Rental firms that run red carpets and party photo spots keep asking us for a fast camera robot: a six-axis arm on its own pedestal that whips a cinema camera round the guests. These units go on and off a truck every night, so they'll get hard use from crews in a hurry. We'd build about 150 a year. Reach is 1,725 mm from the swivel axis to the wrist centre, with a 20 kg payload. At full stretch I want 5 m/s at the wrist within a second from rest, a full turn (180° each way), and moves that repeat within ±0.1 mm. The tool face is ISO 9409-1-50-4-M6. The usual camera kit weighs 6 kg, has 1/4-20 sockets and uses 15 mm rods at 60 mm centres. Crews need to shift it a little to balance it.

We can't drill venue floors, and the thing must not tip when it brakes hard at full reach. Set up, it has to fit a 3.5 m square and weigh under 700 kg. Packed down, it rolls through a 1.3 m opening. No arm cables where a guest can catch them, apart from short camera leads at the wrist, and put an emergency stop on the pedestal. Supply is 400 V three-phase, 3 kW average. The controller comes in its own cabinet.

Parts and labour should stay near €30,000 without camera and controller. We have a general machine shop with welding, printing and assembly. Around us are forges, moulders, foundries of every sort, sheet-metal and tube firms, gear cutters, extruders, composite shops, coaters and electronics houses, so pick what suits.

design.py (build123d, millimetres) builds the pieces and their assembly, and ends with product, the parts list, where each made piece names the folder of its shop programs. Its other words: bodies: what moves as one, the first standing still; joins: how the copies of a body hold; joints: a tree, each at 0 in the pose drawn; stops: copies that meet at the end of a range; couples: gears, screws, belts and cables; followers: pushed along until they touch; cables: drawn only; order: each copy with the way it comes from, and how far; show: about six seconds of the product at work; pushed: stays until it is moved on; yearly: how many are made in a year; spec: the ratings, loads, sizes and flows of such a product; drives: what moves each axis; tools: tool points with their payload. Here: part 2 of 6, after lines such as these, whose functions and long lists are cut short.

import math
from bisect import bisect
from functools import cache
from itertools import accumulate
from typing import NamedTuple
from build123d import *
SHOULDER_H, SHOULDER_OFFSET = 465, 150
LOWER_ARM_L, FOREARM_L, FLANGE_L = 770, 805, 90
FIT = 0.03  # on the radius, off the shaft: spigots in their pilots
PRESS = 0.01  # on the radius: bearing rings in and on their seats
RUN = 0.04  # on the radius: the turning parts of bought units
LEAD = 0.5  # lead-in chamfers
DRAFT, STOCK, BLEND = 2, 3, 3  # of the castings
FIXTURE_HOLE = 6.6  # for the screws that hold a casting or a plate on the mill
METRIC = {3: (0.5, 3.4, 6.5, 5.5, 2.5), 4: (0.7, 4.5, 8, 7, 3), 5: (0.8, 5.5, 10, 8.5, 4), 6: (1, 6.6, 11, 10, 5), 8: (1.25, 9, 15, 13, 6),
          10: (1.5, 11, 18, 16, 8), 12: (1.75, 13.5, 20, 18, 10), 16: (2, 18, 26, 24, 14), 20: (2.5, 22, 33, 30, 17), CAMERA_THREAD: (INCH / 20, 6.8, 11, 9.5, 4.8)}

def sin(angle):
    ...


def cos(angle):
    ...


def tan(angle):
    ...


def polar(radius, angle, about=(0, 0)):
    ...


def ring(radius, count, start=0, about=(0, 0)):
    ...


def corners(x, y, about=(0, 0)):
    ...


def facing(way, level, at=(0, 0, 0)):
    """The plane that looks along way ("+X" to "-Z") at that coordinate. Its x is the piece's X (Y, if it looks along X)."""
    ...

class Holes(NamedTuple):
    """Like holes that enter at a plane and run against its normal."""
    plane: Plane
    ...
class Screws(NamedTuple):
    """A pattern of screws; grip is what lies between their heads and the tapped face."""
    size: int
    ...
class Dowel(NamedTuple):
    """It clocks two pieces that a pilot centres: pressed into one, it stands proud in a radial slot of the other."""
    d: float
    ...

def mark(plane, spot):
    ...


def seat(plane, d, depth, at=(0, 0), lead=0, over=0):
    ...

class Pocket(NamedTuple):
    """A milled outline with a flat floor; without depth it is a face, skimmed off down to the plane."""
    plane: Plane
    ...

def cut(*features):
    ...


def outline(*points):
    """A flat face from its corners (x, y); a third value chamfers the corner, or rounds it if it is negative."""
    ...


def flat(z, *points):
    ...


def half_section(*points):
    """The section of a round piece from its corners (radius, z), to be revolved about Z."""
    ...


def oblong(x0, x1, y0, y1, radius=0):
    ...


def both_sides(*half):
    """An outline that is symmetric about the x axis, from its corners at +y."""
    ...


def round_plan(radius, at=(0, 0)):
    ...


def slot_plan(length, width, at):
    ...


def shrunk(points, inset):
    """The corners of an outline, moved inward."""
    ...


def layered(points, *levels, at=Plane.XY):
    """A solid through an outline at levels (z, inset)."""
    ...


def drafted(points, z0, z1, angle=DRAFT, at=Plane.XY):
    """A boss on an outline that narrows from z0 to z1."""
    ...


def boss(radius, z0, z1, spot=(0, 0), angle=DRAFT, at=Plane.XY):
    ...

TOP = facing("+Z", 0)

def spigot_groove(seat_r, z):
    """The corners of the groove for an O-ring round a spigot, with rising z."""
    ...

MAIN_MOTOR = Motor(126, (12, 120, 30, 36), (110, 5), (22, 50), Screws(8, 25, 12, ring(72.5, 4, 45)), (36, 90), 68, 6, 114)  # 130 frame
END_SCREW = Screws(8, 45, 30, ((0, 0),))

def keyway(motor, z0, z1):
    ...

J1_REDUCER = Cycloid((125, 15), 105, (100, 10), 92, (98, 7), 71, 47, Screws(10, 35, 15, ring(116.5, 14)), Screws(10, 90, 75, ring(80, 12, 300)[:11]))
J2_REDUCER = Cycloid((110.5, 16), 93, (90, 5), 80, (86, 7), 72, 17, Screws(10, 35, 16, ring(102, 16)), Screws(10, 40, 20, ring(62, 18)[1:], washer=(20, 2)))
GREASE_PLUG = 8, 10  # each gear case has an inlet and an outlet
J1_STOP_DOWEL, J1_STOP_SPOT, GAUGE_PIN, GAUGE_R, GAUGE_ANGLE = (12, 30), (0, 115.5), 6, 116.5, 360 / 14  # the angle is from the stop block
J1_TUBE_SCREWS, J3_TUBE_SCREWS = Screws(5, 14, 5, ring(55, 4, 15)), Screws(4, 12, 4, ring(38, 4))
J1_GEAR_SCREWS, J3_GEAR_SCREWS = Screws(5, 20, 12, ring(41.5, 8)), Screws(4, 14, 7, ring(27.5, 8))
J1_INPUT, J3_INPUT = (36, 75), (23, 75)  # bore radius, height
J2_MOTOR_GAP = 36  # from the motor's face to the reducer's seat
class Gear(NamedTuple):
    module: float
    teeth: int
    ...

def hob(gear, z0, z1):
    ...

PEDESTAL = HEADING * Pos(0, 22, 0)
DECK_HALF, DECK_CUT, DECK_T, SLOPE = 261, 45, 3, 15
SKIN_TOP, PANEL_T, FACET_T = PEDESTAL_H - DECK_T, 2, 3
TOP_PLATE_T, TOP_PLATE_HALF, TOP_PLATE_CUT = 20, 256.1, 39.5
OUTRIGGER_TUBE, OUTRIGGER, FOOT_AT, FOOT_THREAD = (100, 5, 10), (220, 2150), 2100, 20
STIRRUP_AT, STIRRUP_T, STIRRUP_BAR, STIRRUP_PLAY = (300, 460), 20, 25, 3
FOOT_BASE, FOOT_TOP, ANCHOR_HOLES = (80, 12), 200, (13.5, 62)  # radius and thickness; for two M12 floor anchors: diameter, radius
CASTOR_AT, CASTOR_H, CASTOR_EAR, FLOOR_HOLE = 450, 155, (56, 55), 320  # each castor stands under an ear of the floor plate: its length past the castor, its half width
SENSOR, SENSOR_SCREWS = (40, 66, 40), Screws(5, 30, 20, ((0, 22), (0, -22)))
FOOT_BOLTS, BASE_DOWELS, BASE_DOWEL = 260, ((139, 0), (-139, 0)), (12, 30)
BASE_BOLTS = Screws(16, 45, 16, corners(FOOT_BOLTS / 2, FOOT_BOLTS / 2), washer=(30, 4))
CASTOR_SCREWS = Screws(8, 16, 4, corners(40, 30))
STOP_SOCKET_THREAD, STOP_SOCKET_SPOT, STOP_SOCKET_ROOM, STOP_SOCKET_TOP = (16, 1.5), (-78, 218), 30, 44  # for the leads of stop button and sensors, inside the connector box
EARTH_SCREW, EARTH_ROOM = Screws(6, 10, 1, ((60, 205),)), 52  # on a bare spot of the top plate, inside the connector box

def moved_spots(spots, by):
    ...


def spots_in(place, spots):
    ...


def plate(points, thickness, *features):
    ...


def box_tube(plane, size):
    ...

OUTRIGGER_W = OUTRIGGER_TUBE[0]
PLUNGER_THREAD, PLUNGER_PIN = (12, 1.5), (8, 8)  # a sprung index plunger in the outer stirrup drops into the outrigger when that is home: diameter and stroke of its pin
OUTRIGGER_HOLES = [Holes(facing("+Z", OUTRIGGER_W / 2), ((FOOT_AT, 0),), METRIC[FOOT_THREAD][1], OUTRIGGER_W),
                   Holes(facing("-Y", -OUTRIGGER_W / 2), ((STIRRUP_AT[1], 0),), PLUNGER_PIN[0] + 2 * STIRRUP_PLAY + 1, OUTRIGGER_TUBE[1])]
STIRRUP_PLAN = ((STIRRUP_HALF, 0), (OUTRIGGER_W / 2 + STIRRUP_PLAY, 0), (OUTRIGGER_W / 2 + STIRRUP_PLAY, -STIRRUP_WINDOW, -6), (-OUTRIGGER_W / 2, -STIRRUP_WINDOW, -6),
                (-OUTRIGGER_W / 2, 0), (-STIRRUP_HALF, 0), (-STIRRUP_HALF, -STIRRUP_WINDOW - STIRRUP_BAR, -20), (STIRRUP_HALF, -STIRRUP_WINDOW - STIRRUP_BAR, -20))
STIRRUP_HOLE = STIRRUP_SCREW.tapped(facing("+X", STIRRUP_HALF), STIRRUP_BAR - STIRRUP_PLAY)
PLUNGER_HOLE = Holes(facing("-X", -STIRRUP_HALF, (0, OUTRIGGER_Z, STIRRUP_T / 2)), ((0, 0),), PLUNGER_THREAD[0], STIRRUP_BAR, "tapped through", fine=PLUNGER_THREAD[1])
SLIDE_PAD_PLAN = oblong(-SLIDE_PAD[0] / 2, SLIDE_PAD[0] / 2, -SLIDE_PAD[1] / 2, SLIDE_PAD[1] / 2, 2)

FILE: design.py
@cache
def make_outrigger():
    with BuildPart() as outrigger:
        extrude(box_tube(facing("+X", OUTRIGGER[0]), OUTRIGGER_TUBE), OUTRIGGER[1] - OUTRIGGER[0])
        cut(*OUTRIGGER_HOLES)
    return outrigger.part


@cache
def make_stirrup():
    return plate(STIRRUP_PLAN, STIRRUP_T, STIRRUP_HOLE, PLUNGER_HOLE)


@cache
def make_slide_pad():
    return plate(SLIDE_PAD_PLAN, STIRRUP_PLAY)


@cache
def make_plunger_body():
    with BuildPart() as body:
        with BuildSketch():
            RegularPolygon(8, 6, major_radius=False)
        extrude(amount=10)
        revolve(half_section((0, 1 - STIRRUP_BAR), (PLUNGER_THREAD[0] / 2, 1 - STIRRUP_BAR, LEAD), (PLUNGER_THREAD[0] / 2, 0), (0, 0)))
        Cylinder(PLUNGER_PIN[0] / 2, 4 * STIRRUP_BAR, mode=Mode.SUBTRACT)
    return body.part


@cache
def make_plunger_pin():
    r, tip = PLUNGER_PIN[0] / 2 - RUN, 1 - STIRRUP_BAR - PLUNGER_PIN[1]
    with BuildPart() as pin:
        revolve(half_section((0, tip), (r, tip, LEAD), (r, 10), (7, 10), (7, 20), (12.5, 23), (12.5, 29, -3), (0, 29)))
    return pin.part


@cache
def make_outrigger_sensor():
    with BuildPart() as sensor:
        extrude(outline(*centred(SENSOR, (0, 0), 0, 3)), -SENSOR[2])
        cut(SENSOR_SCREWS.clear(facing("-Z", -SENSOR[2]), SENSOR[2]))
    return sensor.part


FOOT_SLEEVE = (30, 4, OUTRIGGER_W - 2 * OUTRIGGER_TUBE[1] - 0.2)  # diameter, wall, length: the foot's nuts clamp through it


@cache
def make_foot_sleeve():
    d, wall, length = FOOT_SLEEVE
    with BuildPart() as sleeve:
        revolve(half_section(*oblong(d / 2 - wall, d / 2, -length / 2, length / 2)))
    return sleeve.part


@cache
def make_tube_cap():
    """In both ends of an outrigger; its taper leads the inner end into the stirrups."""
    width, wall, radius = OUTRIGGER_TUBE
    with BuildPart() as cap:
        add(layered(centred((width, width), (0, 0), 0, radius), (0, 0), (1, 0), (15, 8)))
        add(layered(centred((width, width), (0, 0), wall - FIT, radius - wall), (0, 0), (-12, 0), (-14, 1)))
        extrude(outline(*centred((width, width), (0, 0), wall + 3, radius - wall)), -14, mode=Mode.SUBTRACT)
    return cap.part


def make_earth_lug():
    with BuildPart() as lug:
        extrude(outline(*oblong(-6, 6, -6, 12, 5.5)), EARTH_SCREW.grip)
        add(boss(2.8, 8, 18, (0, -2.8), 0, facing("+Y", 0)))
        cut(Holes(facing("+Z", EARTH_SCREW.grip), ((0, 0),), 6.4, EARTH_SCREW.grip))
    return lug.part


@cache
def make_levelling_foot():
    r, (base, thick) = FOOT_THREAD / 2, FOOT_BASE
    with BuildPart() as foot:
        revolve(half_section((0, 0), (base, 0, 1), (base, thick, 1), (46, thick), (18, 22), (r, 22), (r, FOOT_TOP, 1.5), (0, FOOT_TOP)))
        cut(Holes(facing("+Z", thick), ring(ANCHOR_HOLES[1], 2, 90), ANCHOR_HOLES[0], thick))
    return foot.part


CASTOR_WHEEL = (62.5, 32, 38)  # radius, width, trail


@cache
def make_castor_fork():
    r, width, trail = CASTOR_WHEEL
    with BuildPart() as fork:
        extrude(flat(-CASTOR_SCREWS.grip, *oblong(-52, 52, -42, 42, 8)), CASTOR_SCREWS.grip)
        revolve(half_section((0, -18), (32, -18, 2), (32, -CASTOR_SCREWS.grip), (0, -CASTOR_SCREWS.grip)))
        for z in (width / 2 + 1, -width / 2 - 4):
            extrude(facing("-Y", -z) * outline((-22, -15), (22, -15), (trail + 14, r - CASTOR_H - 12, -10), (trail - 14, r - CASTOR_H - 12, -10)), 3)
        extrude(facing("-Y", 0) * outline((28, -12), (trail + r, -22), (trail + r + 24, -40), (trail + r + 22, -43), (trail + r - 1, -25.5), (28, -15.5)), width / 2, both=True)  # the pedal of its brake
        add(boss(6, -width / 2 - 6, width / 2 + 6, (trail, r - CASTOR_H), 0, facing("-Y", 0)))
        cut(CASTOR_SCREWS.clear(facing("-Z", -CASTOR_SCREWS.grip)))
    return fork.part


@cache
def make_castor_wheel():
    r, width, _ = CASTOR_WHEEL
    with BuildPart() as wheel:
        revolve(half_section((6 + RUN, -width / 2), (r, -width / 2, -6), (r, width / 2, -6), (6 + RUN, width / 2)))
    return wheel.part


# Panels and facets are drawn from the middle of their top edge: y up the slope, z outward from the inner face.
def leaning(turn, distance, slope, thickness):
    return PEDESTAL * Rot(0, 0, turn) * Pos(0, -distance, SKIN_TOP) * Rot(90 - slope, 0, 0) * Pos(0, 0, -thickness)


FACET_SLOPE = math.degrees(math.atan(math.sqrt(2) * tan(SLOPE)))
FACET_BEND = math.degrees(math.acos(cos(SLOPE) * cos(FACET_SLOPE) * cos(45) + sin(SLOPE) * sin(FACET_SLOPE)))
FACET_HALF = (DECK_CUT - 2 * PANEL_T / cos(SLOPE)) * cos(45) - 2 * FACET_T * tan(FACET_BEND / 2)
PANEL_L, FACET_L, FACET_FLANGE, FACET_RAKE = 441.3, 455.2, 36, 9.5
PANELS = [leaning(turn, DECK_HALF, SLOPE, PANEL_T) for turn in (0, 90, 180, 270)]
FACETS = [leaning(turn, (2 * DECK_HALF - DECK_CUT) * cos(45), FACET_SLOPE, FACET_T) for turn in (45, 135, 225, 315)]
PANEL_PLAN = [(side * (DECK_HALF - DECK_CUT + down * sin(SLOPE)), -down) for side, down in ((1, 0), (-1, 0), (-1, PANEL_L), (1, PANEL_L))]
PANEL_SCREWS = Screws(5, 10, PANEL_T + FACET_T, tuple((side * (DECK_HALF - DECK_CUT - 17 + down * sin(SLOPE)), -down) for side in (1, -1) for down in range(72, 430, 70)), "ISO7380")
RAIL, RAIL_SCREWS = (220, 25, 5), Screws(5, 8, PANEL_T, ((90, -143), (-90, -143)), "ISO7380")
DOOR, DOOR_MIDDLE = (200, 220), (0, -258)
DOOR_SCREWS = Screws(4, 8, 2 * PANEL_T, corners(DOOR[0] / 2 - 10, DOOR[1] / 2 - 10, DOOR_MIDDLE), "ISO7380")
PANEL_FACE = facing("+Z", PANEL_T)
STOP_BUTTON = Holes(facing("+Z", FACET_T), ((0, -203),), 22.5, FACET_T)
FLANGE_PLAN = ((0, 0), (0, -FACET_L), (FACET_FLANGE, FACET_RAKE - FACET_L), (FACET_FLANGE, 0))
FACET_FLANGE_AT = Pos(FACET_HALF, 0, -FACET_T) * Rot(0, FACET_BEND, 0) * Pos(0, 0, FACET_T)
FLANGE_HOLES = Holes(facing("+Z", FACET_T), spots_in((FACETS[0] * FACET_FLANGE_AT).inverse() * PANELS[1], PANEL_SCREWS.spots[6:]), METRIC[PANEL_SCREWS.size][1], FACET_T)


def centred(size, middle, inset=0, radius=0):
    return oblong(middle[0] - size[0] / 2 + inset, middle[0] + size[0] / 2 - inset, middle[1] - size[1] / 2 + inset, middle[1] + size[1] / 2 - inset, radius)


SIDE_PANEL_CUTS = [PANEL_SCREWS.clear(PANEL_FACE), RAIL_SCREWS.clear(PANEL_FACE)]
FRONT_PANEL_CUTS = [Pocket(PANEL_FACE, centred(DOOR, DOOR_MIDDLE, 20, 10), PANEL_T), DOOR_SCREWS.clear(PANEL_FACE)]
REAR_WINDOW, REAR_MIDDLE = (240, 110), (0, -330)  # the cable box covers it, and the four fixture holes beside it
REAR_PANEL_CUTS = [Pocket(PANEL_FACE, centred(REAR_WINDOW, REAR_MIDDLE, 0, 20), PANEL_T), Holes(PANEL_FACE, corners(220, 80, REAR_MIDDLE), FIXTURE_HOLE, PANEL_T)]
DOOR_PLAN, RAIL_PLAN = centred(DOOR, DOOR_MIDDLE, 0, 4), centred(RAIL, (0, RAIL_SCREWS.spots[0][1]), 0, 3)
RAIL_CUTS = [RAIL_SCREWS.tapped(facing("+Z", RAIL[2]), RAIL[2]), Holes(facing("+Z", RAIL[2]), tuple((x, RAIL_SCREWS.spots[0][1]) for x in (-50, 0, 50)), 8, RAIL[2])]


@cache
def make_side_panel():
    return plate(PANEL_PLAN, PANEL_T, *SIDE_PANEL_CUTS)


def make_front_panel():
    return plate(PANEL_PLAN, PANEL_T, *FRONT_PANEL_CUTS)


def make_rear_panel():
    return plate(PANEL_PLAN, PANEL_T, *REAR_PANEL_CUTS)


def make_door():
    return plate(DOOR_PLAN, PANEL_T, DOOR_SCREWS.clear(PANEL_FACE))


@cache
def make_cable_rail():
    return plate(RAIL_PLAN, RAIL[2], *RAIL_CUTS)


# Tapped strips are welded behind the sheet, under each row of screws
STRIP_W, STRIP_T = 14, 5
PANEL_ROWS, DOOR_ROWS = (PANEL_SCREWS.spots[:6], PANEL_SCREWS.spots[6:]), (DOOR_SCREWS.spots[::3], DOOR_SCREWS.spots[1:3])


def nut_strip(screws, row):
    """Outline and holes, drawn from the row's first screw."""
    along = tuple((math.dist(row[0], spot), 0) for spot in row)
    return oblong(-STRIP_W / 2, along[-1][0] + STRIP_W / 2, -STRIP_W / 2, STRIP_W / 2, 2), screws._replace(spots=along).tapped(facing("+Z", STRIP_T), STRIP_T)


def under(row, depth):
    (x0, y0), (x1, y1) = row[0], row[-1]
    return Pos(x0, y0, -depth - STRIP_T) * Rot(0, 0, math.degrees(math.atan2(y1 - y0, x1 - x0)))


PANEL_STRIP, DOOR_STRIP = nut_strip(PANEL_SCREWS, PANEL_ROWS[0]), nut_strip(DOOR_SCREWS, DOOR_ROWS[0])


@cache
def make_panel_strip():
    return plate(PANEL_STRIP[0], STRIP_T, PANEL_STRIP[1])


@cache
def make_door_strip():
    return plate(DOOR_STRIP[0], STRIP_T, DOOR_STRIP[1])


def fold(edge, y0, y1, thickness, angle, flange):
    """A bend down along x = edge, at an inner radius of one thickness, with its flange."""
    bend = Solid.revolve(facing("+X", edge) * outline(*oblong(y0, y1, 0, thickness)), angle, Axis((edge, 0, -thickness), (0, 1, 0)))
    return [bend, flange.moved(Pos(edge, 0, -thickness) * Rot(0, angle, 0) * Pos(0, 0, thickness))]


@cache
def make_corner_facet():
    with BuildPart() as facet:
        extrude(outline(*oblong(0, FACET_HALF, -FACET_L, 0)), FACET_T)
        add(fold(FACET_HALF, -FACET_L, 0, FACET_T, FACET_BEND, plate(FLANGE_PLAN, FACET_T, FLANGE_HOLES)))
        mirror(about=Plane.YZ)
    return facet.part


def make_button_facet():
    with BuildPart() as facet:
        add(make_corner_facet())
        cut(STOP_BUTTON)
    return facet.part


# The cable box is drawn from its top, where that meets the rear panel.
CABLE_BOX_Z, CABLE_BOX_HALF, CABLE_BOX_DEEP, CABLE_BOX_H = 415, 254, 126, 205
CABLE_BOX = PEDESTAL * Pos(0, DECK_HALF + (SKIN_TOP - CABLE_BOX_Z + PANEL_T) * tan(SLOPE) + 0.2, CABLE_BOX_Z - PANEL_T)
SUPPLY_X, SUPPLY_GLAND = 42, 32
CABLE_BOX_SIDE = ((0, 2 * PANEL_T * tan(SLOPE)), (CABLE_BOX_H, (CABLE_BOX_H + 2 * PANEL_T) * tan(SLOPE) - PANEL_T * tan(SLOPE)), (CABLE_BOX_H, CABLE_BOX_DEEP), (0, CABLE_BOX_DEEP))
CABLE_BOX_HOLES = Holes(PANEL_FACE, ((SUPPLY_X, 90), (-SUPPLY_X, 90)), SUPPLY_GLAND + 0.5, PANEL_T)


def make_cable_box():
    front = CABLE_BOX_SIDE[0][1]
    with BuildPart() as box:
        add(fold(CABLE_BOX_HALF, front, CABLE_BOX_DEEP, PANEL_T, 90, plate(CABLE_BOX_SIDE, PANEL_T)))
        mirror(about=Plane.YZ)
        extrude(outline(*oblong(-CABLE_BOX_HALF, CABLE_BOX_HALF, 0, CABLE_BOX_DEEP + 2)), PANEL_T)
        half = CABLE_BOX_HALF - 2
        add(fold(CABLE_BOX_DEEP + 2, -half, half, PANEL_T, 90, plate(oblong(0, CABLE_BOX_H, -half, half), PANEL_T)), rotation=(0, 0, 90))
        cut(CABLE_BOX_HOLES)
    return box.part


def make_stop_button():
    with BuildPart() as body:
        revolve(half_section((0, -16), (11, -16, LEAD), (11, 0), (19, 0), (19, 6, 2), (6, 6), (6, -8), (0, -8)))
    return body.part


def make_stop_mushroom():
    with BuildPart() as head:
        revolve(half_section((0, -2), (6 - RUN, -2), (6 - RUN, 12), (30, 12, 1), (30, 22, -5), (14, 28, -40), (0, 28)))
    return head.part


def make_stop_contacts():
    with BuildPart() as block:
        extrude(flat(-48, *oblong(-15, 15, -22, 22, 2)), 48)
        cut(seat(TOP, 22, 15))
    return block.part


def make_stop_socket():
    r = STOP_SOCKET_THREAD[0] / 2
    with BuildPart() as socket:
        with BuildSketch():
            RegularPolygon(r + 2, 6, major_radius=False)
        extrude(amount=5)
        revolve(half_section((0, -TOP_PLATE_T), (r, -TOP_PLATE_T, LEAD), (r, 5), (6, 5), (6, 10), (7.5, 10), (7.5, STOP_SOCKET_TOP - 12), (4.5, STOP_SOCKET_TOP), (0, STOP_SOCKET_TOP)))
    return socket.part


# ---------------------------------------------------------------- the lay of the harness, and its clamps
LEAD_D = {"J1 power": 11, "J2 power": 11, "J3 power": 8, "J4 power": 7, "J5 power": 7, "J6 power": 7, **{f"J{k} encoder": 5 for k in range(1, 7)}, "Camera power": 4.5, "Video": 4.5}
BUNDLES = {"Base": 34.5, "Arm": 22.5, "Elbow": 17}  # their diameters: fourteen leads, ten and six


def laid(d, start, *names):
    """Leads side by side round the inside of a bundle: the radius and the angle of each."""
    radii = [(d - LEAD_D[name]) / 2 for name in names]
    shares = [math.asin(LEAD_D[name] / 2 / r) for name, r in zip(names, radii)]
    return {name: (r, start + 180 * (2 * sum(shares[:k]) + shares[k] - shares[0]) / sum(shares)) for k, (name, r) in enumerate(zip(names, radii))}


WRIST_LEADS = ("J6 power", "J6 encoder", "Video", "J5 power", "J5 encoder", "Camera power")
CLAMP_R, CLAMP_W, CLAMP_SCREWS, CLAMP_SQUEEZE = 20, 14, Screws(4, 10, 4, ((0, 28), (0, -28))), 0.3
CLAMP_SEAT = oblong(-10, 10, -36, 36, 9)


@cache
def make_clamp_insert(bundle):
    """A slit rubber sleeve that the clamp squeezes round the bundle."""
    bore, r = bundle / 2 - 0.5, CLAMP_R + CLAMP_SQUEEZE
    with BuildPart() as insert:
        revolve(half_section((bore, -CLAMP_W / 2, -1.5), (r, -CLAMP_W / 2, LEAD), (r, CLAMP_W / 2, LEAD), (bore, CLAMP_W / 2, -1.5)))
        Box(2 * r, 0.3, CLAMP_W, rotation=(0, 0, -45), align=(Align.MIN, Align.CENTER, Align.CENTER), mode=Mode.SUBTRACT)
    return insert.part


@cache
def make_harness_clamp():
    foot, wide = CLAMP_SCREWS.grip, CLAMP_SCREWS.spots[0][1] + 5
    arch = [(wide, 0), (wide, foot, 1), (CLAMP_R + 3, foot, -1.5), (CLAMP_R + 3, 2 * CLAMP_R + 3, 0.5 - CLAMP_R - 3)]
    with BuildPart() as clamp:
        extrude(facing("+X", 0) * outline(*arch, *((-p[0], *p[1:]) for p in arch[::-1]), (-CLAMP_R, 0), (-CLAMP_R, 2 * CLAMP_R, 0.5 - CLAMP_R), (CLAMP_R, 2 * CLAMP_R, 0.5 - CLAMP_R), (CLAMP_R, 0)),
                CLAMP_W / 2, both=True)
        cut(CLAMP_SCREWS.clear(facing("+Z", foot)))
    return clamp.part


# ---------------------------------------------------------------- base: drawn from the middle of its underside
BASE_TOP, COLUMN_R, COLUMN_FOOT_R = 135, 126, 149
FOOT_TIP, FOOT_RIB = 216, 11
BOX_H, BOX_HALF, BOX_NECK, BOX_SADDLE, BOX_WALL = 170, 115, 83, 112, 13
BOX_Y = (140, 198, 290)  # where its neck rises, where it widens, its back
BOX_BACK, BOX_PADS, BOX_PAD_H = 293, oblong(-BOX_HALF - 5, BOX_HALF + 5, 234, 286, 6), 152  # a cast pad on each side
FOOT_PLAN = both_sides((100, 60), (FOOT_TIP, 36, -32))
BOX_PLAN = [(y, x, r) for x, y, r in both_sides((BOX_Y[0], BOX_NECK, -18), (BOX_Y[1], BOX_NECK, -8), (BOX_Y[1], BOX_HALF, -16), (BOX_Y[2], BOX_HALF, -16))]
REAR_FOOT_BLEND = ((72, 139), (102, 154), (100, 157), (82, 146.5, -8), (82, 180), (72, 180))
LID_PLAN, LID_T = shrunk(BOX_PLAN, 4), 3
LID_SCREWS = Screws(5, 12, LID_T, ((50, 150), (-50, 150), (105, 240), (-105, 240), (60, 280), (-60, 280)), "ISO7380")
PLATE_SIZE, PLATE_MIDDLE, CONNECTOR_T = (192, 138), (0, 80), 5
PLATE_SCREWS = Screws(5, 16, CONNECTOR_T, tuple((x, y) for x in (87, -87) for y in (-60, 0, 60)), "ISO7380")
PLATE_PLANE = facing("+Y", BOX_BACK, (0, 0, PLATE_MIDDLE[1]))
BASE_BORE = 97  # as cast
BRIDGE_Y, BRIDGE_T = (178, 208), 12  # a web across the floor of the connector box carries the first clamp, under the lid
BASE_CLAMP = Pos(-25, sum(BRIDGE_Y) / 2, BRIDGE_T) * Rot(0, 0, 90)


@cache
def base_body():
    with BuildPart() as foot:
        add(drafted(FOOT_PLAN, -STOCK, 100))
        extrude(half_section((90, -STOCK), (230, -STOCK), (230, 19), (152, 27, -90), (112, 98), (90, 98)), 70, both=True, mode=Mode.INTERSECT)
        add(drafted(shrunk(FOOT_PLAN, FOOT_RIB + 2), BASE_BOLTS.grip + 1.5, 100, -DRAFT), mode=Mode.SUBTRACT)
    with BuildPart() as body:
        revolve(half_section((0, -STOCK), (COLUMN_FOOT_R, -STOCK), (COLUMN_FOOT_R - 1, 12, -20), (COLUMN_R + 5, 62, -150), (COLUMN_R, BASE_TOP + STOCK), (0, BASE_TOP + STOCK)))
        with PolarLocations(0, 4, 45):
            add(foot.part)
        fillet(body.edges(Select.NEW).filter_by_position(Axis.Z, 0, BASE_TOP), BLEND)
        add(drafted(BOX_PLAN, -STOCK, BOX_H + STOCK, 1.2))
        add(drafted(oblong(6 - BOX_NECK, BOX_NECK - 6, 60, BOX_Y[1], 8), -STOCK, BOX_SADDLE))
        add([drafted([(side * x, *rest) for x, *rest in REAR_FOOT_BLEND], -STOCK, 26, 1.2) for side in (1, -1)])
        add(drafted(oblong(-101, 101, BOX_Y[2] - 30, BOX_BACK + 5.5, 4), -STOCK, 154, 1.2))
        add(drafted(BOX_PADS, -STOCK, BOX_PAD_H, 1.2))
    return body.part


@cache
def base_room(print_l=1):
    """The hollow of column and connector box."""
    low = -STOCK - print_l
    with BuildPart() as room:
        revolve(half_section((0, low), (129, low), (128, 10, -20), (115, 60, -100), (104, 96, -6), (BASE_BORE, 102), (BASE_BORE - 1.5, BASE_TOP + STOCK + print_l), (0, BASE_TOP + STOCK + print_l)))
        add(layered(shrunk(BOX_PLAN, BOX_WALL), (low, 0), (-STOCK, 0), (BOX_H + STOCK + print_l, (BOX_H + 2 * STOCK + print_l) * tan(1.2))))
        add(layered(oblong(-52, 52, 70, 175, 8), (low, 0), (82, 2), (90, 5), (94, 12)))
        add(drafted(oblong(-BOX_HALF, BOX_HALF, *BRIDGE_Y), -STOCK, BRIDGE_T), mode=Mode.SUBTRACT)
    return room.part


BASE_FACES = [Pocket(facing("-Z", 0), oblong(-200, 200, -310, 200)), Pocket(facing("+Z", BASE_TOP), round_plan(COLUMN_R + 3)),
              Pocket(facing("+Z", BOX_H), oblong(-125, 125, 130, 300)), Pocket(PLATE_PLANE, oblong(-110, 110, -90, 90))]
BASE_CUTS = [seat(facing("+Z", BASE_TOP), 2 * J1_REDUCER.spigot[0], 38, lead=1), J1_REDUCER.case_screws.tapped(facing("+Z", BASE_TOP)),
             Holes(facing("+Z", BASE_BOLTS.grip), BASE_BOLTS.spots, 32, 0, "seat", over=4), BASE_BOLTS.clear(facing("+Z", BASE_BOLTS.grip)),
             LID_SCREWS.tapped(facing("+Z", BOX_H)), Holes(facing("-Z", 0), BASE_DOWELS[:1], BASE_DOWEL[0] + 0.02, 10, "reamed", lead=LEAD),
             Pocket(facing("-Z", 0), slot_plan(BASE_DOWEL[0] + 3, BASE_DOWEL[0] + 0.1, BASE_DOWELS[1]), 10, 0),
             Pocket(PLATE_PLANE, oblong(-76, 76, -52, 61, 12), 24), PLATE_SCREWS.tapped(PLATE_PLANE, 21),
             CLAMP_SCREWS.tapped(Plane(BASE_CLAMP * facing("-Z", -BRIDGE_T).location), BRIDGE_T)]


def make_base():
    with BuildPart() as base:
        add(base_body())
        add(base_room(), mode=Mode.SUBTRACT)
        cut(*BASE_FACES, *BASE_CUTS)
    return base.part


# The battery board hangs under the lid
BOARD, BOARD_MIDDLE, BOARD_T, BOARD_GAP = (150, 54), (0, 243), 1.6, 8
BOARD_SPOTS = corners(BOARD[0] / 2 - 5, BOARD[1] / 2 - 5)
CELL_HOLDER = (54, -12)  # its plus pin
CELL_PEGS = moved_spots(((-2.75, -6), (-49.23, 6)), CELL_HOLDER)
SPACER_SCREWS = Screws(3, 6, LID_T, moved_spots(BOARD_SPOTS, BOARD_MIDDLE), "ISO7380")
BOARD_SCREWS = Screws(3, 5, BOARD_T, BOARD_SPOTS)
LID_CUTS = [LID_SCREWS.clear(facing("+Z", LID_T)), SPACER_SCREWS.clear(facing("+Z", LID_T))]
POWER_SIZE, SIGNAL_SIZE = 130, 83  # housings 24 B and 10 B, by their holes: 130 x 32 and 83 x 32
SOCKET_SPOTS = {POWER_SIZE: (0, 40), SIGNAL_SIZE: (32, -12)}
SOCKET_SCREWS = Screws(4, 8, 4, tuple(spot for size, at in SOCKET_SPOTS.items() for spot in corners(size / 2, 16, at)))
CONNECTOR_FACE = facing("+Z", CONNECTOR_T)
PLATE_CUTS = [PLATE_SCREWS.clear(CONNECTOR_FACE), SOCKET_SCREWS.tapped(CONNECTOR_FACE, CONNECTOR_T),
              *(Pocket(CONNECTOR_FACE, centred((size - 18, 35), at, 0, 3), CONNECTOR_T) for size, at in SOCKET_SPOTS.items())]
HOOD_L = 78


def make_box_lid():
    return plate(LID_PLAN, LID_T, *LID_CUTS)


def make_connector_plate():
    return plate(centred(PLATE_SIZE, (0, 0), 0, 5), CONNECTOR_T, *PLATE_CUTS)


def make_battery_board():
    return plate(centred(BOARD, (0, 0), 0, 2), BOARD_T, Holes(facing("+Z", BOARD_T), BOARD_SPOTS, 3.2, BOARD_T), Holes(facing("+Z", BOARD_T), CELL_PEGS, 2.64, BOARD_T))


@cache
def make_spacer():
    with BuildPart() as spacer:
        with BuildSketch():
            RegularPolygon(2.75, 6, major_radius=False)
            Circle(SPACER_SCREWS.size / 2, mode=Mode.SUBTRACT)
        extrude(amount=BOARD_GAP)
    return spacer.part


def make_supply_socket(size):
    with BuildPart() as socket:
        extrude(outline(*centred((size + 10, 43), (0, 0), 0, 4)), SOCKET_SCREWS.grip)
        extrude(outline(*centred((size - 10, 43), (0, 0), 0, 4)), 26)
        extrude(outline(*centred((size - 21, 33), (0, 0), 0, 3)), -16)
        cut(SOCKET_SCREWS._replace(spots=corners(size / 2, 16)).clear(facing("+Z", SOCKET_SCREWS.grip)))
    return socket.part


def make_supply_plug(size):
    with BuildPart() as hood:
        add(layered(centred((size - 10, 43), (0, 0), 0, 6), (26, 0), (50, 0), (HOOD_L - 14, 3)))
        revolve(half_section((0, 60), (17, 60), (17, HOOD_L, -5), (0, HOOD_L)))
    return hood.part


# The cable guard hangs from the lid's two rear screws, over the supply plugs and their cables, and ends 1 above the cable box. It is drawn from the lid's top, with the base's x and y
CABLE_GUARD_HALF, CABLE_GUARD_Y, CABLE_GUARD_DROP = 98, (272, 302, 496), 386  # the second: where its top begins, where its sides begin and end
CABLE_GUARD_SIDE = ((0, CABLE_GUARD_Y[1]), (165, CABLE_GUARD_Y[1]), (CABLE_GUARD_DROP, 348), (CABLE_GUARD_DROP, CABLE_GUARD_Y[2]), (0, CABLE_GUARD_Y[2]))
CABLE_GUARD_SCREWS = LID_SCREWS._replace(grip=LID_T + PANEL_T, spots=LID_SCREWS.spots[4:])
CABLE_GUARD_HOLES = CABLE_GUARD_SCREWS._replace(grip=PANEL_T).clear(PANEL_FACE)


def make_cable_guard():
    half, (top, front, back) = CABLE_GUARD_HALF, CABLE_GUARD_Y
    with BuildPart() as guard:
        add(fold(half, front, back, PANEL_T, 90, plate(CABLE_GUARD_SIDE, PANEL_T)))
        mirror(about=Plane.YZ)
        extrude(outline(*oblong(-half, half, top, back + 2)), PANEL_T)
        half = CABLE_GUARD_HALF - 2
        add(fold(back + 2, -half, half, PANEL_T, 90, plate(oblong(0, CABLE_GUARD_DROP, -half, half), PANEL_T)), rotation=(0, 0, 90))
        cut(CABLE_GUARD_HOLES)
    return guard.part


# ---------------------------------------------------------------- J1 drive
J1_GEAR, J1_PINION = Gear(1.5, 80), Gear(1.5, 24)
J1_CENTRES = J1_GEAR.pitch_r + J1_PINION.pitch_r
J1_RATIO, J2_RATIO = 36.75, 121
TURRET_SEAT = BASE_TOP + J1_REDUCER.length
TOWER_TOP = 325
CENTRE_GEAR_LIP = 1  # a centre gear reaches so far in over its sleeve's bore, for a wall beside its counterbores


def centre_gear_profile(gear, unit, sleeve_bore, hub, top):
    """From the top of the reducer's sleeve."""
    bore = sleeve_bore - CENTRE_GEAR_LIP
    step = [(unit.bore + 4, -2, LEAD), (unit.bore + 4, hub)] if hub > -2 else []
    return [(bore, 0, LEAD), (unit.bore, 0), (unit.bore, -2, LEAD), *step, (gear.tip_r, hub, LEAD), (gear.tip_r, top, LEAD), (bore, top, LEAD)]


J1_GEAR_Z, J3_GEAR_Z = (3, 18), (0, 12)
J1_GEAR_PROFILE = centre_gear_profile(J1_GEAR, J1_REDUCER, J1_INPUT[0], *J1_GEAR_Z)
J1_GEAR_HOLES = J1_GEAR_SCREWS.clear(facing("+Z", J1_GEAR_Z[1]), J1_GEAR_Z[1])
J1_PINION_Z = (7, 50, 96, 113)  # from the motor's face: hub, the shaft's end, teeth, end
# The pinion runs in a bearing of its own, close above its teeth, which takes the bending off the motor's shaft
PINION_BEARING, J1_PINION_HUB = (40, 62, 12), 22.5
PINION_JOURNAL, PINION_NECK = (PINION_BEARING[0] / 2 + PRESS, 64, 64 + PINION_BEARING[2]), (15.5, 89)  # radius, from, to; radius and end of the hob's run-out

J1_PINION_PROFILE = [(MAIN_MOTOR.shaft[0] / 2 + 0.01, J1_PINION_Z[0], LEAD), (J1_PINION_HUB, J1_PINION_Z[0], LEAD), (J1_PINION_HUB, PINION_JOURNAL[1], LEAD), PINION_JOURNAL[:2],
                     PINION_JOURNAL[::2], (PINION_NECK[0], PINION_JOURNAL[2] + 4), PINION_NECK, (J1_PINION.tip_r, J1_PINION_Z[2]), (J1_PINION.tip_r, J1_PINION_Z[3], LEAD), (7.5, J1_PINION_Z[3]), (7.5, J1_PINION_Z[1] + END_SCREW.grip),
                     (4.5, J1_PINION_Z[1] + END_SCREW.grip), (4.5, J1_PINION_Z[1]), (MAIN_MOTOR.shaft[0] / 2 + 0.01, J1_PINION_Z[1])]
KEYWAY_END, KEYWAY_RELIEF_D = 45, 8  # the blind keyway runs out into a cross hole, which takes the broach's chips
J1_KEYWAY = keyway(MAIN_MOTOR, J1_PINION_Z[0], KEYWAY_END)
J1_KEYWAY_RELIEF = Holes(facing("+X", J1_PINION_HUB), ((0, KEYWAY_END),), KEYWAY_RELIEF_D, J1_PINION_HUB - MAIN_MOTOR.shaft[0] / 2 + 1)


TUBE_GROOVES = 7  # from the flange and from the end


def cable_tube_profile(unit, screws, bore, outside, length):
    """From the back of the reducer's carrier; O-rings on its spigot and near its end keep the grease from the harness."""
    flange, spigot = math.hypot(*screws.spots[0]) + 6, 2 * TUBE_GROOVES
    return [(bore, -screws.grip, 1.5), (flange, -screws.grip, LEAD), (flange, 0, LEAD), (unit.bore - FIT, 0), *spigot_groove(unit.bore, TUBE_GROOVES), (unit.bore - FIT, spigot, 1), (outside - FIT, spigot),
            *spigot_groove(outside, length - TUBE_GROOVES), (outside - FIT, length, 1), (bore, length, 1)]


J1_TUBE, J3_TUBE = (28, 33, 130), (17.5, 21.5, 116)  # bore, outside, length
J1_TUBE_PROFILE = cable_tube_profile(J1_REDUCER, J1_TUBE_SCREWS, *J1_TUBE)
J1_TUBE_HOLES = J1_TUBE_SCREWS.clear(facing("-Z", -J1_TUBE_SCREWS.grip))


def round_piece(profile, *features, teeth=()):
    with BuildPart() as piece:
        revolve(half_section(*profile))
        cut(*features)
        if teeth:
            hob(*teeth)
    return piece.part


def make_j1_gear():
    return round_piece(J1_GEAR_PROFILE, J1_GEAR_HOLES, teeth=(J1_GEAR, *J1_GEAR_Z))


def make_j1_pinion():
    return round_piece(J1_PINION_PROFILE, J1_KEYWAY_RELIEF, J1_KEYWAY, teeth=(J1_PINION, PINION_NECK[1], J1_PINION_Z[3]))


def make_j1_cable_tube():
    return round_piece(J1_TUBE_PROFILE, J1_TUBE_HOLES)


# The J1 stop: a dog hangs in a slot of the turret and meets a buffered ridge on the base. It swings aside, so that it stops the turret just past 180 degrees either way
DOG_R, DOG_Z, DOG_AT, DOG_SWING, DOG_PIN = 12, (-54, 10), (118, 0, 222), 35, (10, 50)  # its ends, from its pivot; where that lies in the turret
DOG_PROFILE = [(0, DOG_Z[0]), (DOG_R, DOG_Z[0], 1), (DOG_R, DOG_Z[1], 1), (0, DOG_Z[1])]
DOG_HOLE = Holes(facing("+X", DOG_R), ((0, 0),), DOG_PIN[0] + 0.1, 2 * DOG_R)
# The block stands on the reducer's flange, under two of its screws; a dowel takes the blow. It is drawn from the foot of its outer face, with y up.
J1_STOP_T, J1_STOP_FOOT, J1_BUFFER_T, J1_BUFFER_HALF, J1_OVERRUN = 20, (42, 9), 8, 20, 2  # half length and height; the last: the dog's way past 180 degrees to the buffer
J1_STOP_FACE = J1_STOP_SPOT[1] + J1_STOP_T / 2
J1_STOP_SCREWS = J1_REDUCER.case_screws._replace(length=40, grip=J1_REDUCER.flange[1] + 5, spots=J1_REDUCER.case_screws.spots[3:5])
J1_CASE_SCREWS = J1_REDUCER.case_screws._replace(spots=tuple(spot for spot in J1_REDUCER.case_screws.spots if spot not in J1_STOP_SCREWS.spots))
# The swung dog lies flat on a flank of the buffer; these are the heights at which the flanks of buffer and ridge meet.
J1_BUFFER_APEX = DOG_AT[2] - BASE_TOP - J1_REDUCER.flange[1] - (DOG_R + J1_OVERRUN * cos(DOG_SWING)) / sin(DOG_SWING)
J1_RIDGE = (0, J1_BUFFER_APEX - J1_BUFFER_T / sin(DOG_SWING), -3)


def mirrored(*half):
    """Corners at +x, and after them their images at -x."""
    return *half, *((-p[0], *p[1:]) for p in half[::-1] if p[0])


J1_STOP_PLAN = mirrored((J1_STOP_FOOT[0], 0), (*J1_STOP_FOOT, -2), ((J1_RIDGE[1] - J1_STOP_FOOT[1]) * tan(DOG_SWING), J1_STOP_FOOT[1], -2), J1_RIDGE)
J1_BUFFER_TIP = (J1_BUFFER_HALF, J1_BUFFER_APEX - J1_BUFFER_HALF / tan(DOG_SWING))
J1_BUFFER_PLAN = (J1_RIDGE, *mirrored(polar(J1_BUFFER_T, 180 + DOG_SWING, J1_BUFFER_TIP), J1_BUFFER_TIP, (0, J1_BUFFER_APEX, J1_RIDGE[2] - J1_BUFFER_T)))
J1_STOP_HOLES = [J1_STOP_SCREWS._replace(grip=J1_STOP_SCREWS.grip - J1_REDUCER.flange[1], spots=moved_spots(J1_STOP_SCREWS.spots, (0, -J1_STOP_FACE))).clear(facing("+Y", J1_STOP_FOOT[1]), J1_STOP_FOOT[1], 3),
                 Holes(facing("-Y", 0), ((0, J1_STOP_T / 2),), J1_STOP_DOWEL[0] + 0.02, J1_STOP_DOWEL[1] - J1_REDUCER.flange[1] + 0.5, "reamed", lead=LEAD)]


def make_stop_dog():
    return round_piece(DOG_PROFILE, DOG_HOLE)


def make_j1_stop_block():
    return plate(J1_STOP_PLAN, J1_STOP_T, *J1_STOP_HOLES)


def make_j1_stop_buffer():
    return plate(J1_BUFFER_PLAN, J1_STOP_T)


# ---------------------------------------------------------------- turret: drawn like the base
PLATFORM_R, PLATFORM_Z, PLATFORM_STEP = 144, (203, 243), oblong(30, 120, 230, 266, 4)
DISC_R, DISC_FRONT, DISC_BACK, DISC_RECESS_R, J2_SEAT = 140, 66, 4, 124, 30
TOWER_HALF, TOWER_END = 70, 146
GEAR_CASE, TUBE_SEAT = (128, 26), 18  # diameter and depth; length
TUNNEL_Z, TUNNEL_R, TUNNEL_BORE, TUNNEL_BEND, TUNNEL_END = 313, 46, 28, 58, 165
BUFFER_SPOTS, BUFFER_FACE, BUFFER = ((79, 290), (-62, 344)), 112, (18, 28)
BUFFER_SCREWS = Screws(10, 35, 18, BUFFER_SPOTS)
CRADLES, CRADLE_R, CRADLE_TOP = (165, 270), 33, 142  # a cast cradle behind each buffer takes the arm's blow off its screw: the ways that they lie
J2_SPOT = (SHOULDER_OFFSET, SHOULDER_H)
DISC_PLAN = ((-12, 228), (150, 228), (SHOULDER_OFFSET + DISC_R, 322, -250), (SHOULDER_OFFSET + DISC_R, SHOULDER_H + DISC_R, 0.5 - DISC_R),
             (SHOULDER_OFFSET - DISC_R, SHOULDER_H + DISC_R, 0.5 - DISC_R), (SHOULDER_OFFSET - DISC_R, 400))
TUNNEL_PLAN = ((TUNNEL_R + 5, 225), (TUNNEL_R + 5, TUNNEL_Z + TUNNEL_R + 4, -TUNNEL_R - 4), (-TUNNEL_R - 5, TUNNEL_Z + TUNNEL_R + 4, -TUNNEL_R - 4), (-TUNNEL_R - 5, 225))
TOWER_PLAN = oblong(-TOWER_HALF, TOWER_HALF, 230, TOWER_TOP + 5.5, 6)
DUCT_SCREWS = Screws(5, 40, 30, ring(38, 4, 35))
DUCT_DOWEL, DUCT_DOWELS = (5, 16), ring(36.5, 2, 80)  # they centre the duct's seal track on J2
FRONT, BACK = facing("-Y", 0), facing("+Y", 0)
J2_CASE_PLANE = facing("-Y", -J2_SEAT, (SHOULDER_OFFSET, 0, SHOULDER_H))
J2_MOTOR_PLANE = facing("+Y", J2_MOTOR_GAP - J2_SEAT, (SHOULDER_OFFSET, 0, SHOULDER_H))
J1_MOTOR_PLANE = facing("+Z", TOWER_TOP, (0, J1_CENTRES, 0))
TUNNEL_PLANE = facing("-Y", -TUNNEL_END, (0, 0, TUNNEL_Z))
MOTOR_PORT = Holes(facing("+X", TOWER_HALF - 2), ((26, 278),), 32, 24, "through", (41, 0), 4)
J1_GREASE_HOLE = Holes(facing("+Y", TOWER_END), ((0, -285),), GREASE_PLUG[0], 17, "tapped through")
J2_GREASE_HOLES = Holes(J2_MOTOR_PLANE, ring(78, 2, -70), GREASE_PLUG[0], 24, "tapped through")  # above and below the motor
PINION_SEAT = TOWER_TOP - PINION_JOURNAL[1]
DOG_SLOT = Pocket(Plane((DOG_AT[0], 0, PLATFORM_Z[0]), (0, 1, 0), (0, 0, -1)), slot_plan(2 * ((DOG_AT[2] - PLATFORM_Z[0]) * tan(DOG_SWING) + DOG_R / cos(DOG_SWING)), 2 * DOG_R + 0.6, (0, 0)),
                  DOG_AT[2] + DOG_Z[1] + 6 - PLATFORM_Z[0], 0)
DOG_PIN_HOLE = Holes(facing("+X", PLATFORM_R), (DOG_AT[1:],), *DOG_PIN, "blind", lead=LEAD)
TURRET_MARKS = [Holes(facing("-Z", PLATFORM_Z[0]), (polar(GAUGE_R, 180 - GAUGE_ANGLE),), GAUGE_PIN + 0.02, 43), mark(FRONT.offset(DISC_FRONT), (SHOULDER_OFFSET - DISC_RECESS_R - 6, SHOULDER_H))]
DISC_POCKET = ((84, 252, -10), (154, 252, -40), (230, 326, -10), (84, 326, -10))  # in its back
TURRET_FIXTURE = Holes(facing("-Z", PLATFORM_Z[0]), tuple(polar(125, angle) for angle in (150, 210, 330)), FIXTURE_HOLE, 46)


@cache
def turret_body():
    (low, high), lug = PLATFORM_Z, BUFFER[0] + 3
    with BuildPart() as body:
        revolve(half_section((0, low - 8), (PLATFORM_R, low - 8), (PLATFORM_R, high + 3), (0, high + 3)))
        crown = outline((0, low - 5.5), (160, low - 1.5), (160, high - 2), (0, high + 2), (-160, high - 2), (-160, low - 1.5))
        extrude(facing("+X", 0) * crown, 200, both=True, mode=Mode.INTERSECT)
        add(drafted(PLATFORM_STEP, 0, PLATFORM_R, 1.5, FRONT) & boss(PLATFORM_R - 2, low, TOWER_TOP, angle=0))
        add(layered(DISC_PLAN, (-DISC_BACK, 3), (0, 0), (DISC_FRONT - 2, 2.3), (DISC_FRONT, 4), at=FRONT))
        add(boss(86, 1, J2_MOTOR_PLANE.origin.Y + STOCK, (SHOULDER_OFFSET, -SHOULDER_H), 15, BACK))
        add(layered(TOWER_PLAN, (0, 0), (12 - TOWER_END, 3), (-TOWER_END, 4.5), at=FRONT))
        add(drafted(TUNNEL_PLAN, 0, 120, 1.3, FRONT))
        add(boss(TUNNEL_R + 2, 1, TUNNEL_END + STOCK, (0, TUNNEL_Z), 1.2, FRONT))
        for (x, z), behind in zip(BUFFER_SPOTS, CRADLES):
            toward_tunnel = Plane(FRONT.location * Pos(x, z) * Rot(0, 0, math.degrees(math.atan2(TUNNEL_Z - z, -x))))
            add(drafted(((50, -lug), (50, lug), (-lug, lug, 0.5 - lug), (-lug, -lug, 0.5 - lug)), 0, BUFFER_FACE + STOCK, at=toward_tunnel))
            cradle = ((0, -CRADLE_R), (CRADLE_R, -CRADLE_R, 5 - CRADLE_R), (CRADLE_R, CRADLE_R, 5 - CRADLE_R), (0, CRADLE_R))
            add(drafted(cradle, 0, CRADLE_TOP, 1.2, Plane(FRONT.location * Pos(x, z) * Rot(0, 0, behind))))
        add(boss(DISC_RECESS_R - STOCK, DISC_FRONT + 1, J2_SEAT + STOCK, J2_SPOT, at=FRONT), mode=Mode.SUBTRACT)
    return body.part


@cache
def turret_room(print_l=1):
    """The case of the J1 gears, and above it the harness's way from the swivel axis to the duct."""
    case, floor, ceiling = GEAR_CASE[0] / 2 - STOCK, TURRET_SEAT + GEAR_CASE[1] + TUBE_SEAT, 298
    with BuildPart() as room:
        revolve(half_section((0, PLATFORM_Z[0] - 6 - print_l), (case, PLATFORM_Z[0] - 6 - print_l), (case, TURRET_SEAT + GEAR_CASE[1] - STOCK, -3),
                             (J1_TUBE[1] - STOCK, TURRET_SEAT + GEAR_CASE[1] - STOCK), (J1_TUBE[1] - STOCK, ceiling - 10), (0, ceiling - 10)))
        for plan, z0, z1 in ((((-54, 14, -8), (-36, 14), (-36, -104, -14), (36, -104, -14), (36, -40), (54, -40), (54, 41, -8), (-54, 35, -8)), floor, ceiling),
                             (oblong(-54, 54, 48, 130, 14), PINION_SEAT + 2, ceiling), (oblong(42, 70, -52, -14, 8), floor - 6, 345)):
            add(layered(plan, (z0, 3), (z0 + 3, 0), (z1 - 3, 0), (z1, 3)))
        add(boss(J1_PINION.tip_r + 3.5, TOWER_TOP - J1_PINION_Z[3] - 2, TOWER_TOP + 5.5 + print_l, (0, J1_CENTRES), 0))
        add(Solid.revolve(Face(Wire.make_circle(TUNNEL_BORE, Plane((0, 0, TUNNEL_Z - TUNNEL_BEND), (0, 1, 0), (0, 0, 1)))), 90, Axis((0, -TUNNEL_BEND, TUNNEL_Z - TUNNEL_BEND), (1, 0, 0))))
        add(boss(TUNNEL_BORE, TUNNEL_BEND, TUNNEL_END + STOCK + print_l, (0, TUNNEL_Z), 0, FRONT))
    return room.part


def disc_pocket(print_l=1):
    return layered(DISC_POCKET, (-DISC_BACK - print_l, 0.5), (0, 0), (43, 2), (46, 5), at=FRONT)


TURRET_FACES = [Pocket(facing("-Z", PLATFORM_Z[0]), round_plan(PLATFORM_R + 5), over=8), Pocket(J1_MOTOR_PLANE, oblong(-80, 80, 8 - J1_CENTRES, 80), over=8),
                Pocket(J2_MOTOR_PLANE, round_plan(92)), Pocket(TUNNEL_PLANE, round_plan(TUNNEL_R + 4))]
TURRET_CUTS = [seat(facing("-Z", PLATFORM_Z[0]), 2 * J1_REDUCER.cap[0], TURRET_SEAT - PLATFORM_Z[0], lead=LEAD), seat(facing("-Z", TURRET_SEAT), *GEAR_CASE),
               seat(facing("-Z", TURRET_SEAT + GEAR_CASE[1]), 2 * J1_TUBE[1], TUBE_SEAT + 1, lead=1), J1_REDUCER.output_screws.tapped(facing("-Z", TURRET_SEAT)),
               seat(J1_MOTOR_PLANE, MAIN_MOTOR.pilot[0], 6, lead=LEAD), MAIN_MOTOR.screws.tapped(J1_MOTOR_PLANE),
               seat(J1_MOTOR_PLANE.offset(-6), PINION_BEARING[1] + 3, TOWER_TOP - PINION_SEAT - 6), seat(J1_MOTOR_PLANE.offset(PINION_SEAT - TOWER_TOP), PINION_BEARING[1] + 0.02, PINION_BEARING[2] + 1, lead=LEAD),
               seat(J2_CASE_PLANE, 2 * DISC_RECESS_R, 0, over=DISC_FRONT - J2_SEAT + 1), seat(J2_CASE_PLANE, 2 * J2_REDUCER.spigot[0], 12, lead=LEAD), J2_REDUCER.case_screws.tapped(J2_CASE_PLANE),
               seat(J2_MOTOR_PLANE, MAIN_MOTOR.pilot[0], 6, lead=LEAD), seat(J2_MOTOR_PLANE.offset(-6), 56, 19), MAIN_MOTOR.screws.tapped(J2_MOTOR_PLANE),
               J2_GREASE_HOLES, DUCT_SCREWS.tapped(TUNNEL_PLANE), Holes(TUNNEL_PLANE, DUCT_DOWELS, DUCT_DOWEL[0], DUCT_DOWEL[1] / 2, "reamed", lead=0.3),
               Holes(FRONT.offset(BUFFER_FACE), BUFFER_SPOTS, 2 * BUFFER[0] + 0.4, 0, "seat", over=CRADLE_TOP - BUFFER_FACE + 1), BUFFER_SCREWS.tapped(FRONT.offset(BUFFER_FACE))]


def make_turret():
    with BuildPart() as turret:
        add(turret_body())
        add([turret_room(), disc_pocket()], mode=Mode.SUBTRACT)
        cut(*TURRET_FACES, *TURRET_CUTS, TURRET_FIXTURE, MOTOR_PORT, J1_GREASE_HOLE, DOG_SLOT, DOG_PIN_HOLE, *TURRET_MARKS)
    return turret.part


@cache
def make_grommet(hole, wall, length):
    r = hole / 2
    return round_piece([(r - wall, -length), (r + 0.1, -length, wall / 3), (r + 0.1, 0), (r + wall + 0.5, 0), (r + wall + 0.5, wall, -wall / 2), (r - wall, wall, -wall / 3)])


@cache
def make_stop_buffer():
    r, length = BUFFER
    return round_piece([(0, 0), (r, 0, 1), (r, length, -3), (0, length)], BUFFER_SCREWS._replace(spots=((0, 0),)).clear(facing("+Z", length), length))


# ---------------------------------------------------------------- cable duct and its kidney cover: drawn from J2, y up, z toward the outside
DUCT_BACK, DUCT_FLOOR, DUCT_RIM, KIDNEY_FLANGE, KIDNEY_TOP = 189, 195, 215, 7, 250
DUCT_SEAL, DUCT_SPIGOT_END, DUCT_BORE, DUCT_PARTING = (130, 150, 10), 175, 57, DUCT_FLOOR + 1.5
TUNNEL_SPOT = (-SHOULDER_OFFSET, TUNNEL_Z - SHOULDER_H)
KIDNEY = (79, TUNNEL_SPOT, TUNNEL_R + 1, 206, 95)  # radius at J2, middle and radius of the far end, radii of the outer and inner side
KIDNEY_DOME = (76, (-119, -148.5), 49, 203, 98)
DUCT_CLAMP = Pos(-42, -98, DUCT_FLOOR) * Rot(0, 0, 48)


def kidney_arcs(shape, inset):
    """The four arcs of a kidney's outline: round J2, the inner side, the far end, the outer side."""
    r1, end, r2, outer, inner = shape
    a, b = Vector(0, 0), Vector(*end)

    def centre(to_a, to_b):
        along = (to_a ** 2 - to_b ** 2 + b.length ** 2) / (2 * b.length)
        return b.normalized() * along + b.normalized().rotate(Axis.Z, -90) * math.sqrt(to_a ** 2 - along ** 2)

    c, d = centre(outer - r1, outer - r2), centre(inner + r1, inner + r2)
    p = [a + (a - c).normalized() * (r1 - inset), a + (d - a).normalized() * (r1 - inset), b + (d - b).normalized() * (r2 - inset), b + (b - c).normalized() * (r2 - inset)]
    middles = [a - b.normalized() * (r1 - inset), d + ((p[1] + p[2]) / 2 - d).normalized() * (inner + inset), b + b.normalized() * (r2 - inset),
               c + ((p[3] + p[0]) / 2 - c).normalized() * (outer - inset)]
    return [Edge.make_three_point_arc(p[k], middles[k], p[(k + 1) % 4]) for k in range(4)]


def kidney(shape, *levels):
    """A solid through the kidney's outline at levels (z, inset)."""
    return Solid.make_loft([Wire(kidney_arcs(shape, inset)).moved(Pos(0, 0, z)) for z, inset in levels], ruled=True)


KIDNEY_SCREWS = Screws(5, 14, KIDNEY_FLANGE - 2, tuple(tuple(kidney_arcs(KIDNEY, 8.5)[arc].position_at(share))[:2] for arc, share in
                                                       ((0, 0.05), (0, 0.42), (0, 0.82), (1, 0.35), (1, 0.95), (3, 0.04), (3, 0.36), (3, 0.68))))


@cache
def duct_body():
    with BuildPart() as body:
        add(kidney(KIDNEY, (DUCT_BACK, 3), (DUCT_BACK + 3, 0.3), (DUCT_PARTING, -0.3), (DUCT_RIM + STOCK, 0.4)))
        add(boss(TUNNEL_R - 2.5, DUCT_BACK + 1, TUNNEL_END - STOCK, TUNNEL_SPOT, 1.5))
        add(boss(DUCT_SEAL[0] / 2 + STOCK, DUCT_BACK + 1, DUCT_SPIGOT_END))
        add(kidney(KIDNEY, (DUCT_PARTING, 20), (DUCT_FLOOR + 5, 17), (DUCT_RIM + STOCK + 1, 16)), mode=Mode.SUBTRACT)
        add(boss(DUCT_BORE - STOCK, DUCT_SPIGOT_END - 1, DUCT_PARTING + 1), mode=Mode.SUBTRACT)
        add(boss(TUNNEL_BORE - STOCK, TUNNEL_END - STOCK - 1, DUCT_PARTING + 1, TUNNEL_SPOT), mode=Mode.SUBTRACT)
    return body.part


DUCT_FACES = [Pocket(facing("+Z", DUCT_RIM), oblong(-210, 90, -210, 90)), Pocket(facing("-Z", TUNNEL_END), round_plan(TUNNEL_R + 4, (TUNNEL_SPOT[0], -TUNNEL_SPOT[1])))]
DUCT_CUTS = [seat(facing("+Z", DUCT_RIM), 2 * DUCT_BORE, DUCT_RIM - DUCT_SPIGOT_END + 1), seat(facing("+Z", DUCT_RIM), 2 * TUNNEL_BORE - 2, DUCT_RIM - TUNNEL_END + 1, TUNNEL_SPOT),
             DUCT_SCREWS._replace(spots=moved_spots(DUCT_SCREWS.spots, TUNNEL_SPOT)).clear(facing("+Z", DUCT_RIM), DUCT_RIM - TUNNEL_END), KIDNEY_SCREWS.tapped(facing("+Z", DUCT_RIM)),
             Pocket(Plane(DUCT_CLAMP), CLAMP_SEAT, over=8), CLAMP_SCREWS.tapped(Plane(DUCT_CLAMP), DUCT_FLOOR - DUCT_BACK)]
DUCT_FOOT = facing("-Z", TUNNEL_END, (*TUNNEL_SPOT, 0))
DUCT_DOWEL_HOLE = Holes(DUCT_FOOT, ((DUCT_DOWELS[0][0], -DUCT_DOWELS[0][1]),), DUCT_DOWEL[0] + 0.02, DUCT_DOWEL[1] / 2 + 1, "reamed", lead=0.3)
DUCT_DOWEL_SLOT = Dowel(*DUCT_DOWEL, DUCT_DOWEL[1] / 2, math.hypot(*DUCT_DOWELS[1]), math.degrees(math.atan2(*DUCT_DOWELS[1][::-1]))).slot(DUCT_FOOT)
DUCT_JOURNAL = [(DUCT_SEAL[0] / 2 - 1, DUCT_SPIGOT_END), (DUCT_SEAL[0] / 2, DUCT_SPIGOT_END + 1), (DUCT_SEAL[0] / 2, DUCT_BACK - 0.5), (80, DUCT_BACK - 0.5), (80, DUCT_SPIGOT_END)]


def make_cable_duct():
    with BuildPart() as duct:
        add(duct_body())
        revolve(half_section(*DUCT_JOURNAL), mode=Mode.SUBTRACT)
        cut(*DUCT_FACES, *DUCT_CUTS, DUCT_DOWEL_HOLE, DUCT_DOWEL_SLOT)
    return duct.part


@cache
def kidney_body():
    with BuildPart() as body:
        add(kidney(KIDNEY, (DUCT_RIM - 2, 0), (DUCT_RIM + KIDNEY_FLANGE - 2, 0.3), (DUCT_RIM + KIDNEY_FLANGE, 2)))
        add(kidney(KIDNEY_DOME, (DUCT_RIM + 4, 1), (DUCT_RIM + 17, 4), (DUCT_RIM + 27, 11), (KIDNEY_TOP - 2, 19), (KIDNEY_TOP, 26)))
    return body.part


def kidney_room(print_l=1):
    return kidney(KIDNEY_DOME, (DUCT_RIM - 2 - print_l, 15.5), (DUCT_RIM - 2, 15), (DUCT_RIM + 19, 16), (DUCT_RIM + 26, 21), (KIDNEY_TOP - 5, 29))


KIDNEY_FACE = Pocket(facing("-Z", DUCT_RIM), oblong(-210, 90, -90, 210))
KIDNEY_HOLES = KIDNEY_SCREWS.clear(facing("+Z", DUCT_RIM + KIDNEY_SCREWS.grip), over=KIDNEY_TOP - DUCT_RIM - KIDNEY_SCREWS.grip)


def make_kidney_cover():
    with BuildPart() as cover:
        add(kidney_body())
        add(kidney_room(), mode=Mode.SUBTRACT)
        cut(KIDNEY_FACE, KIDNEY_HOLES)
    return cover.part


# ---------------------------------------------------------------- lower arm: drawn from J2, x toward J3, y toward its hollow side, z toward the outside
ARM_PARTING, ARM_INNER, ARM_FACE, ARM_WALL = 135, 98, 185, 9
HUB_R, HUB_END, RIM_STOCK, HEAD_R, HEAD_END = 115, 58, 2, 100, 73
ARM_ROWS = [(-5, -108, 105, ARM_INNER, ARM_FACE, 0.15, 0.64, 0.10), (70, -117, 93, ARM_INNER, ARM_FACE, 0.16, 0.64, 0.10), (140, -117, 61, ARM_INNER, ARM_FACE, 0.19, 0.64, 0.10),
            (200, -114, 39, ARM_INNER, ARM_FACE, 0.21, 0.64, 0.10), (270, -110, 28, ARM_INNER, ARM_FACE, 0.24, 0.64, 0.12), (340, -106, 29, ARM_INNER, ARM_FACE, 0.25, 0.64, 0.15),
            (415, -97, 43, ARM_INNER, ARM_FACE, 0.26, 0.62, 0.22), (480, -86, 62, ARM_INNER, ARM_FACE, 0.28, 0.60, 0.30), (545, -77, 83, ARM_INNER, 188, 0.30, 0.56, 0.38),
            (610, -72, 103, ARM_INNER, 205, 0.34, 0.52, 0.44), (680, -80, 116, ARM_INNER, 223, 0.38, 0.48, 0.46), (735, -96, 115, ARM_INNER, 229, 0.40, 0.46, 0.46),
            (LOWER_ARM_L + 108, -105, 108, ARM_INNER, 229, 0.40, 0.46, 0.46)]
CAP_TILT, CAP_R, CAP_PORT = 20, 85, 64
CAP_PLANE = Plane((LOWER_ARM_L + 17, 2, 191), (cos(CAP_TILT), 0, -sin(CAP_TILT)), (sin(CAP_TILT), 0, cos(CAP_TILT)))
CAP_SCREWS = Screws(4, 12, 5, ring(77, 5, 0))
J3_SPOT = (LOWER_ARM_L, 0)
J2_OUTPUT = J2_SEAT + J2_REDUCER.length
J2_WEB = J2_OUTPUT + J2_REDUCER.output_screws.grip
J3_SEAT, J3_FLOOR, J3_WEB, J3_WINDOW = 122, 137, 146, 100
STOP_PIN, STOP_PIN_SPOT, STOP_PIN_TIP = (20, 70), (LOWER_ARM_L - 120, 14), 74
ACCESS_PLAN = ((192, -88, -22), (216, -8, -22), (112, 42, -22), (94, -78, -22))
ACCESS_T = 2
ACCESS_SCREWS = Screws(4, 8, ACCESS_T, ((180, -72), (199, -17), (122, 24), (109, -66)), "ISO7380")
ARM_CLAMP = Pos(152, -33, 113) * Rot(0, 0, -8)
HEAD_PAD, HEAD_PAD_Z = oblong(LOWER_ARM_L + 80, LOWER_ARM_L + 115, -12, 22, 4), (118, 164)  # cast pads, on the head's end and on the outer face
FACE_PAD, FACE_PAD_TOP = oblong(574, 612, -13, 35, 5), 197
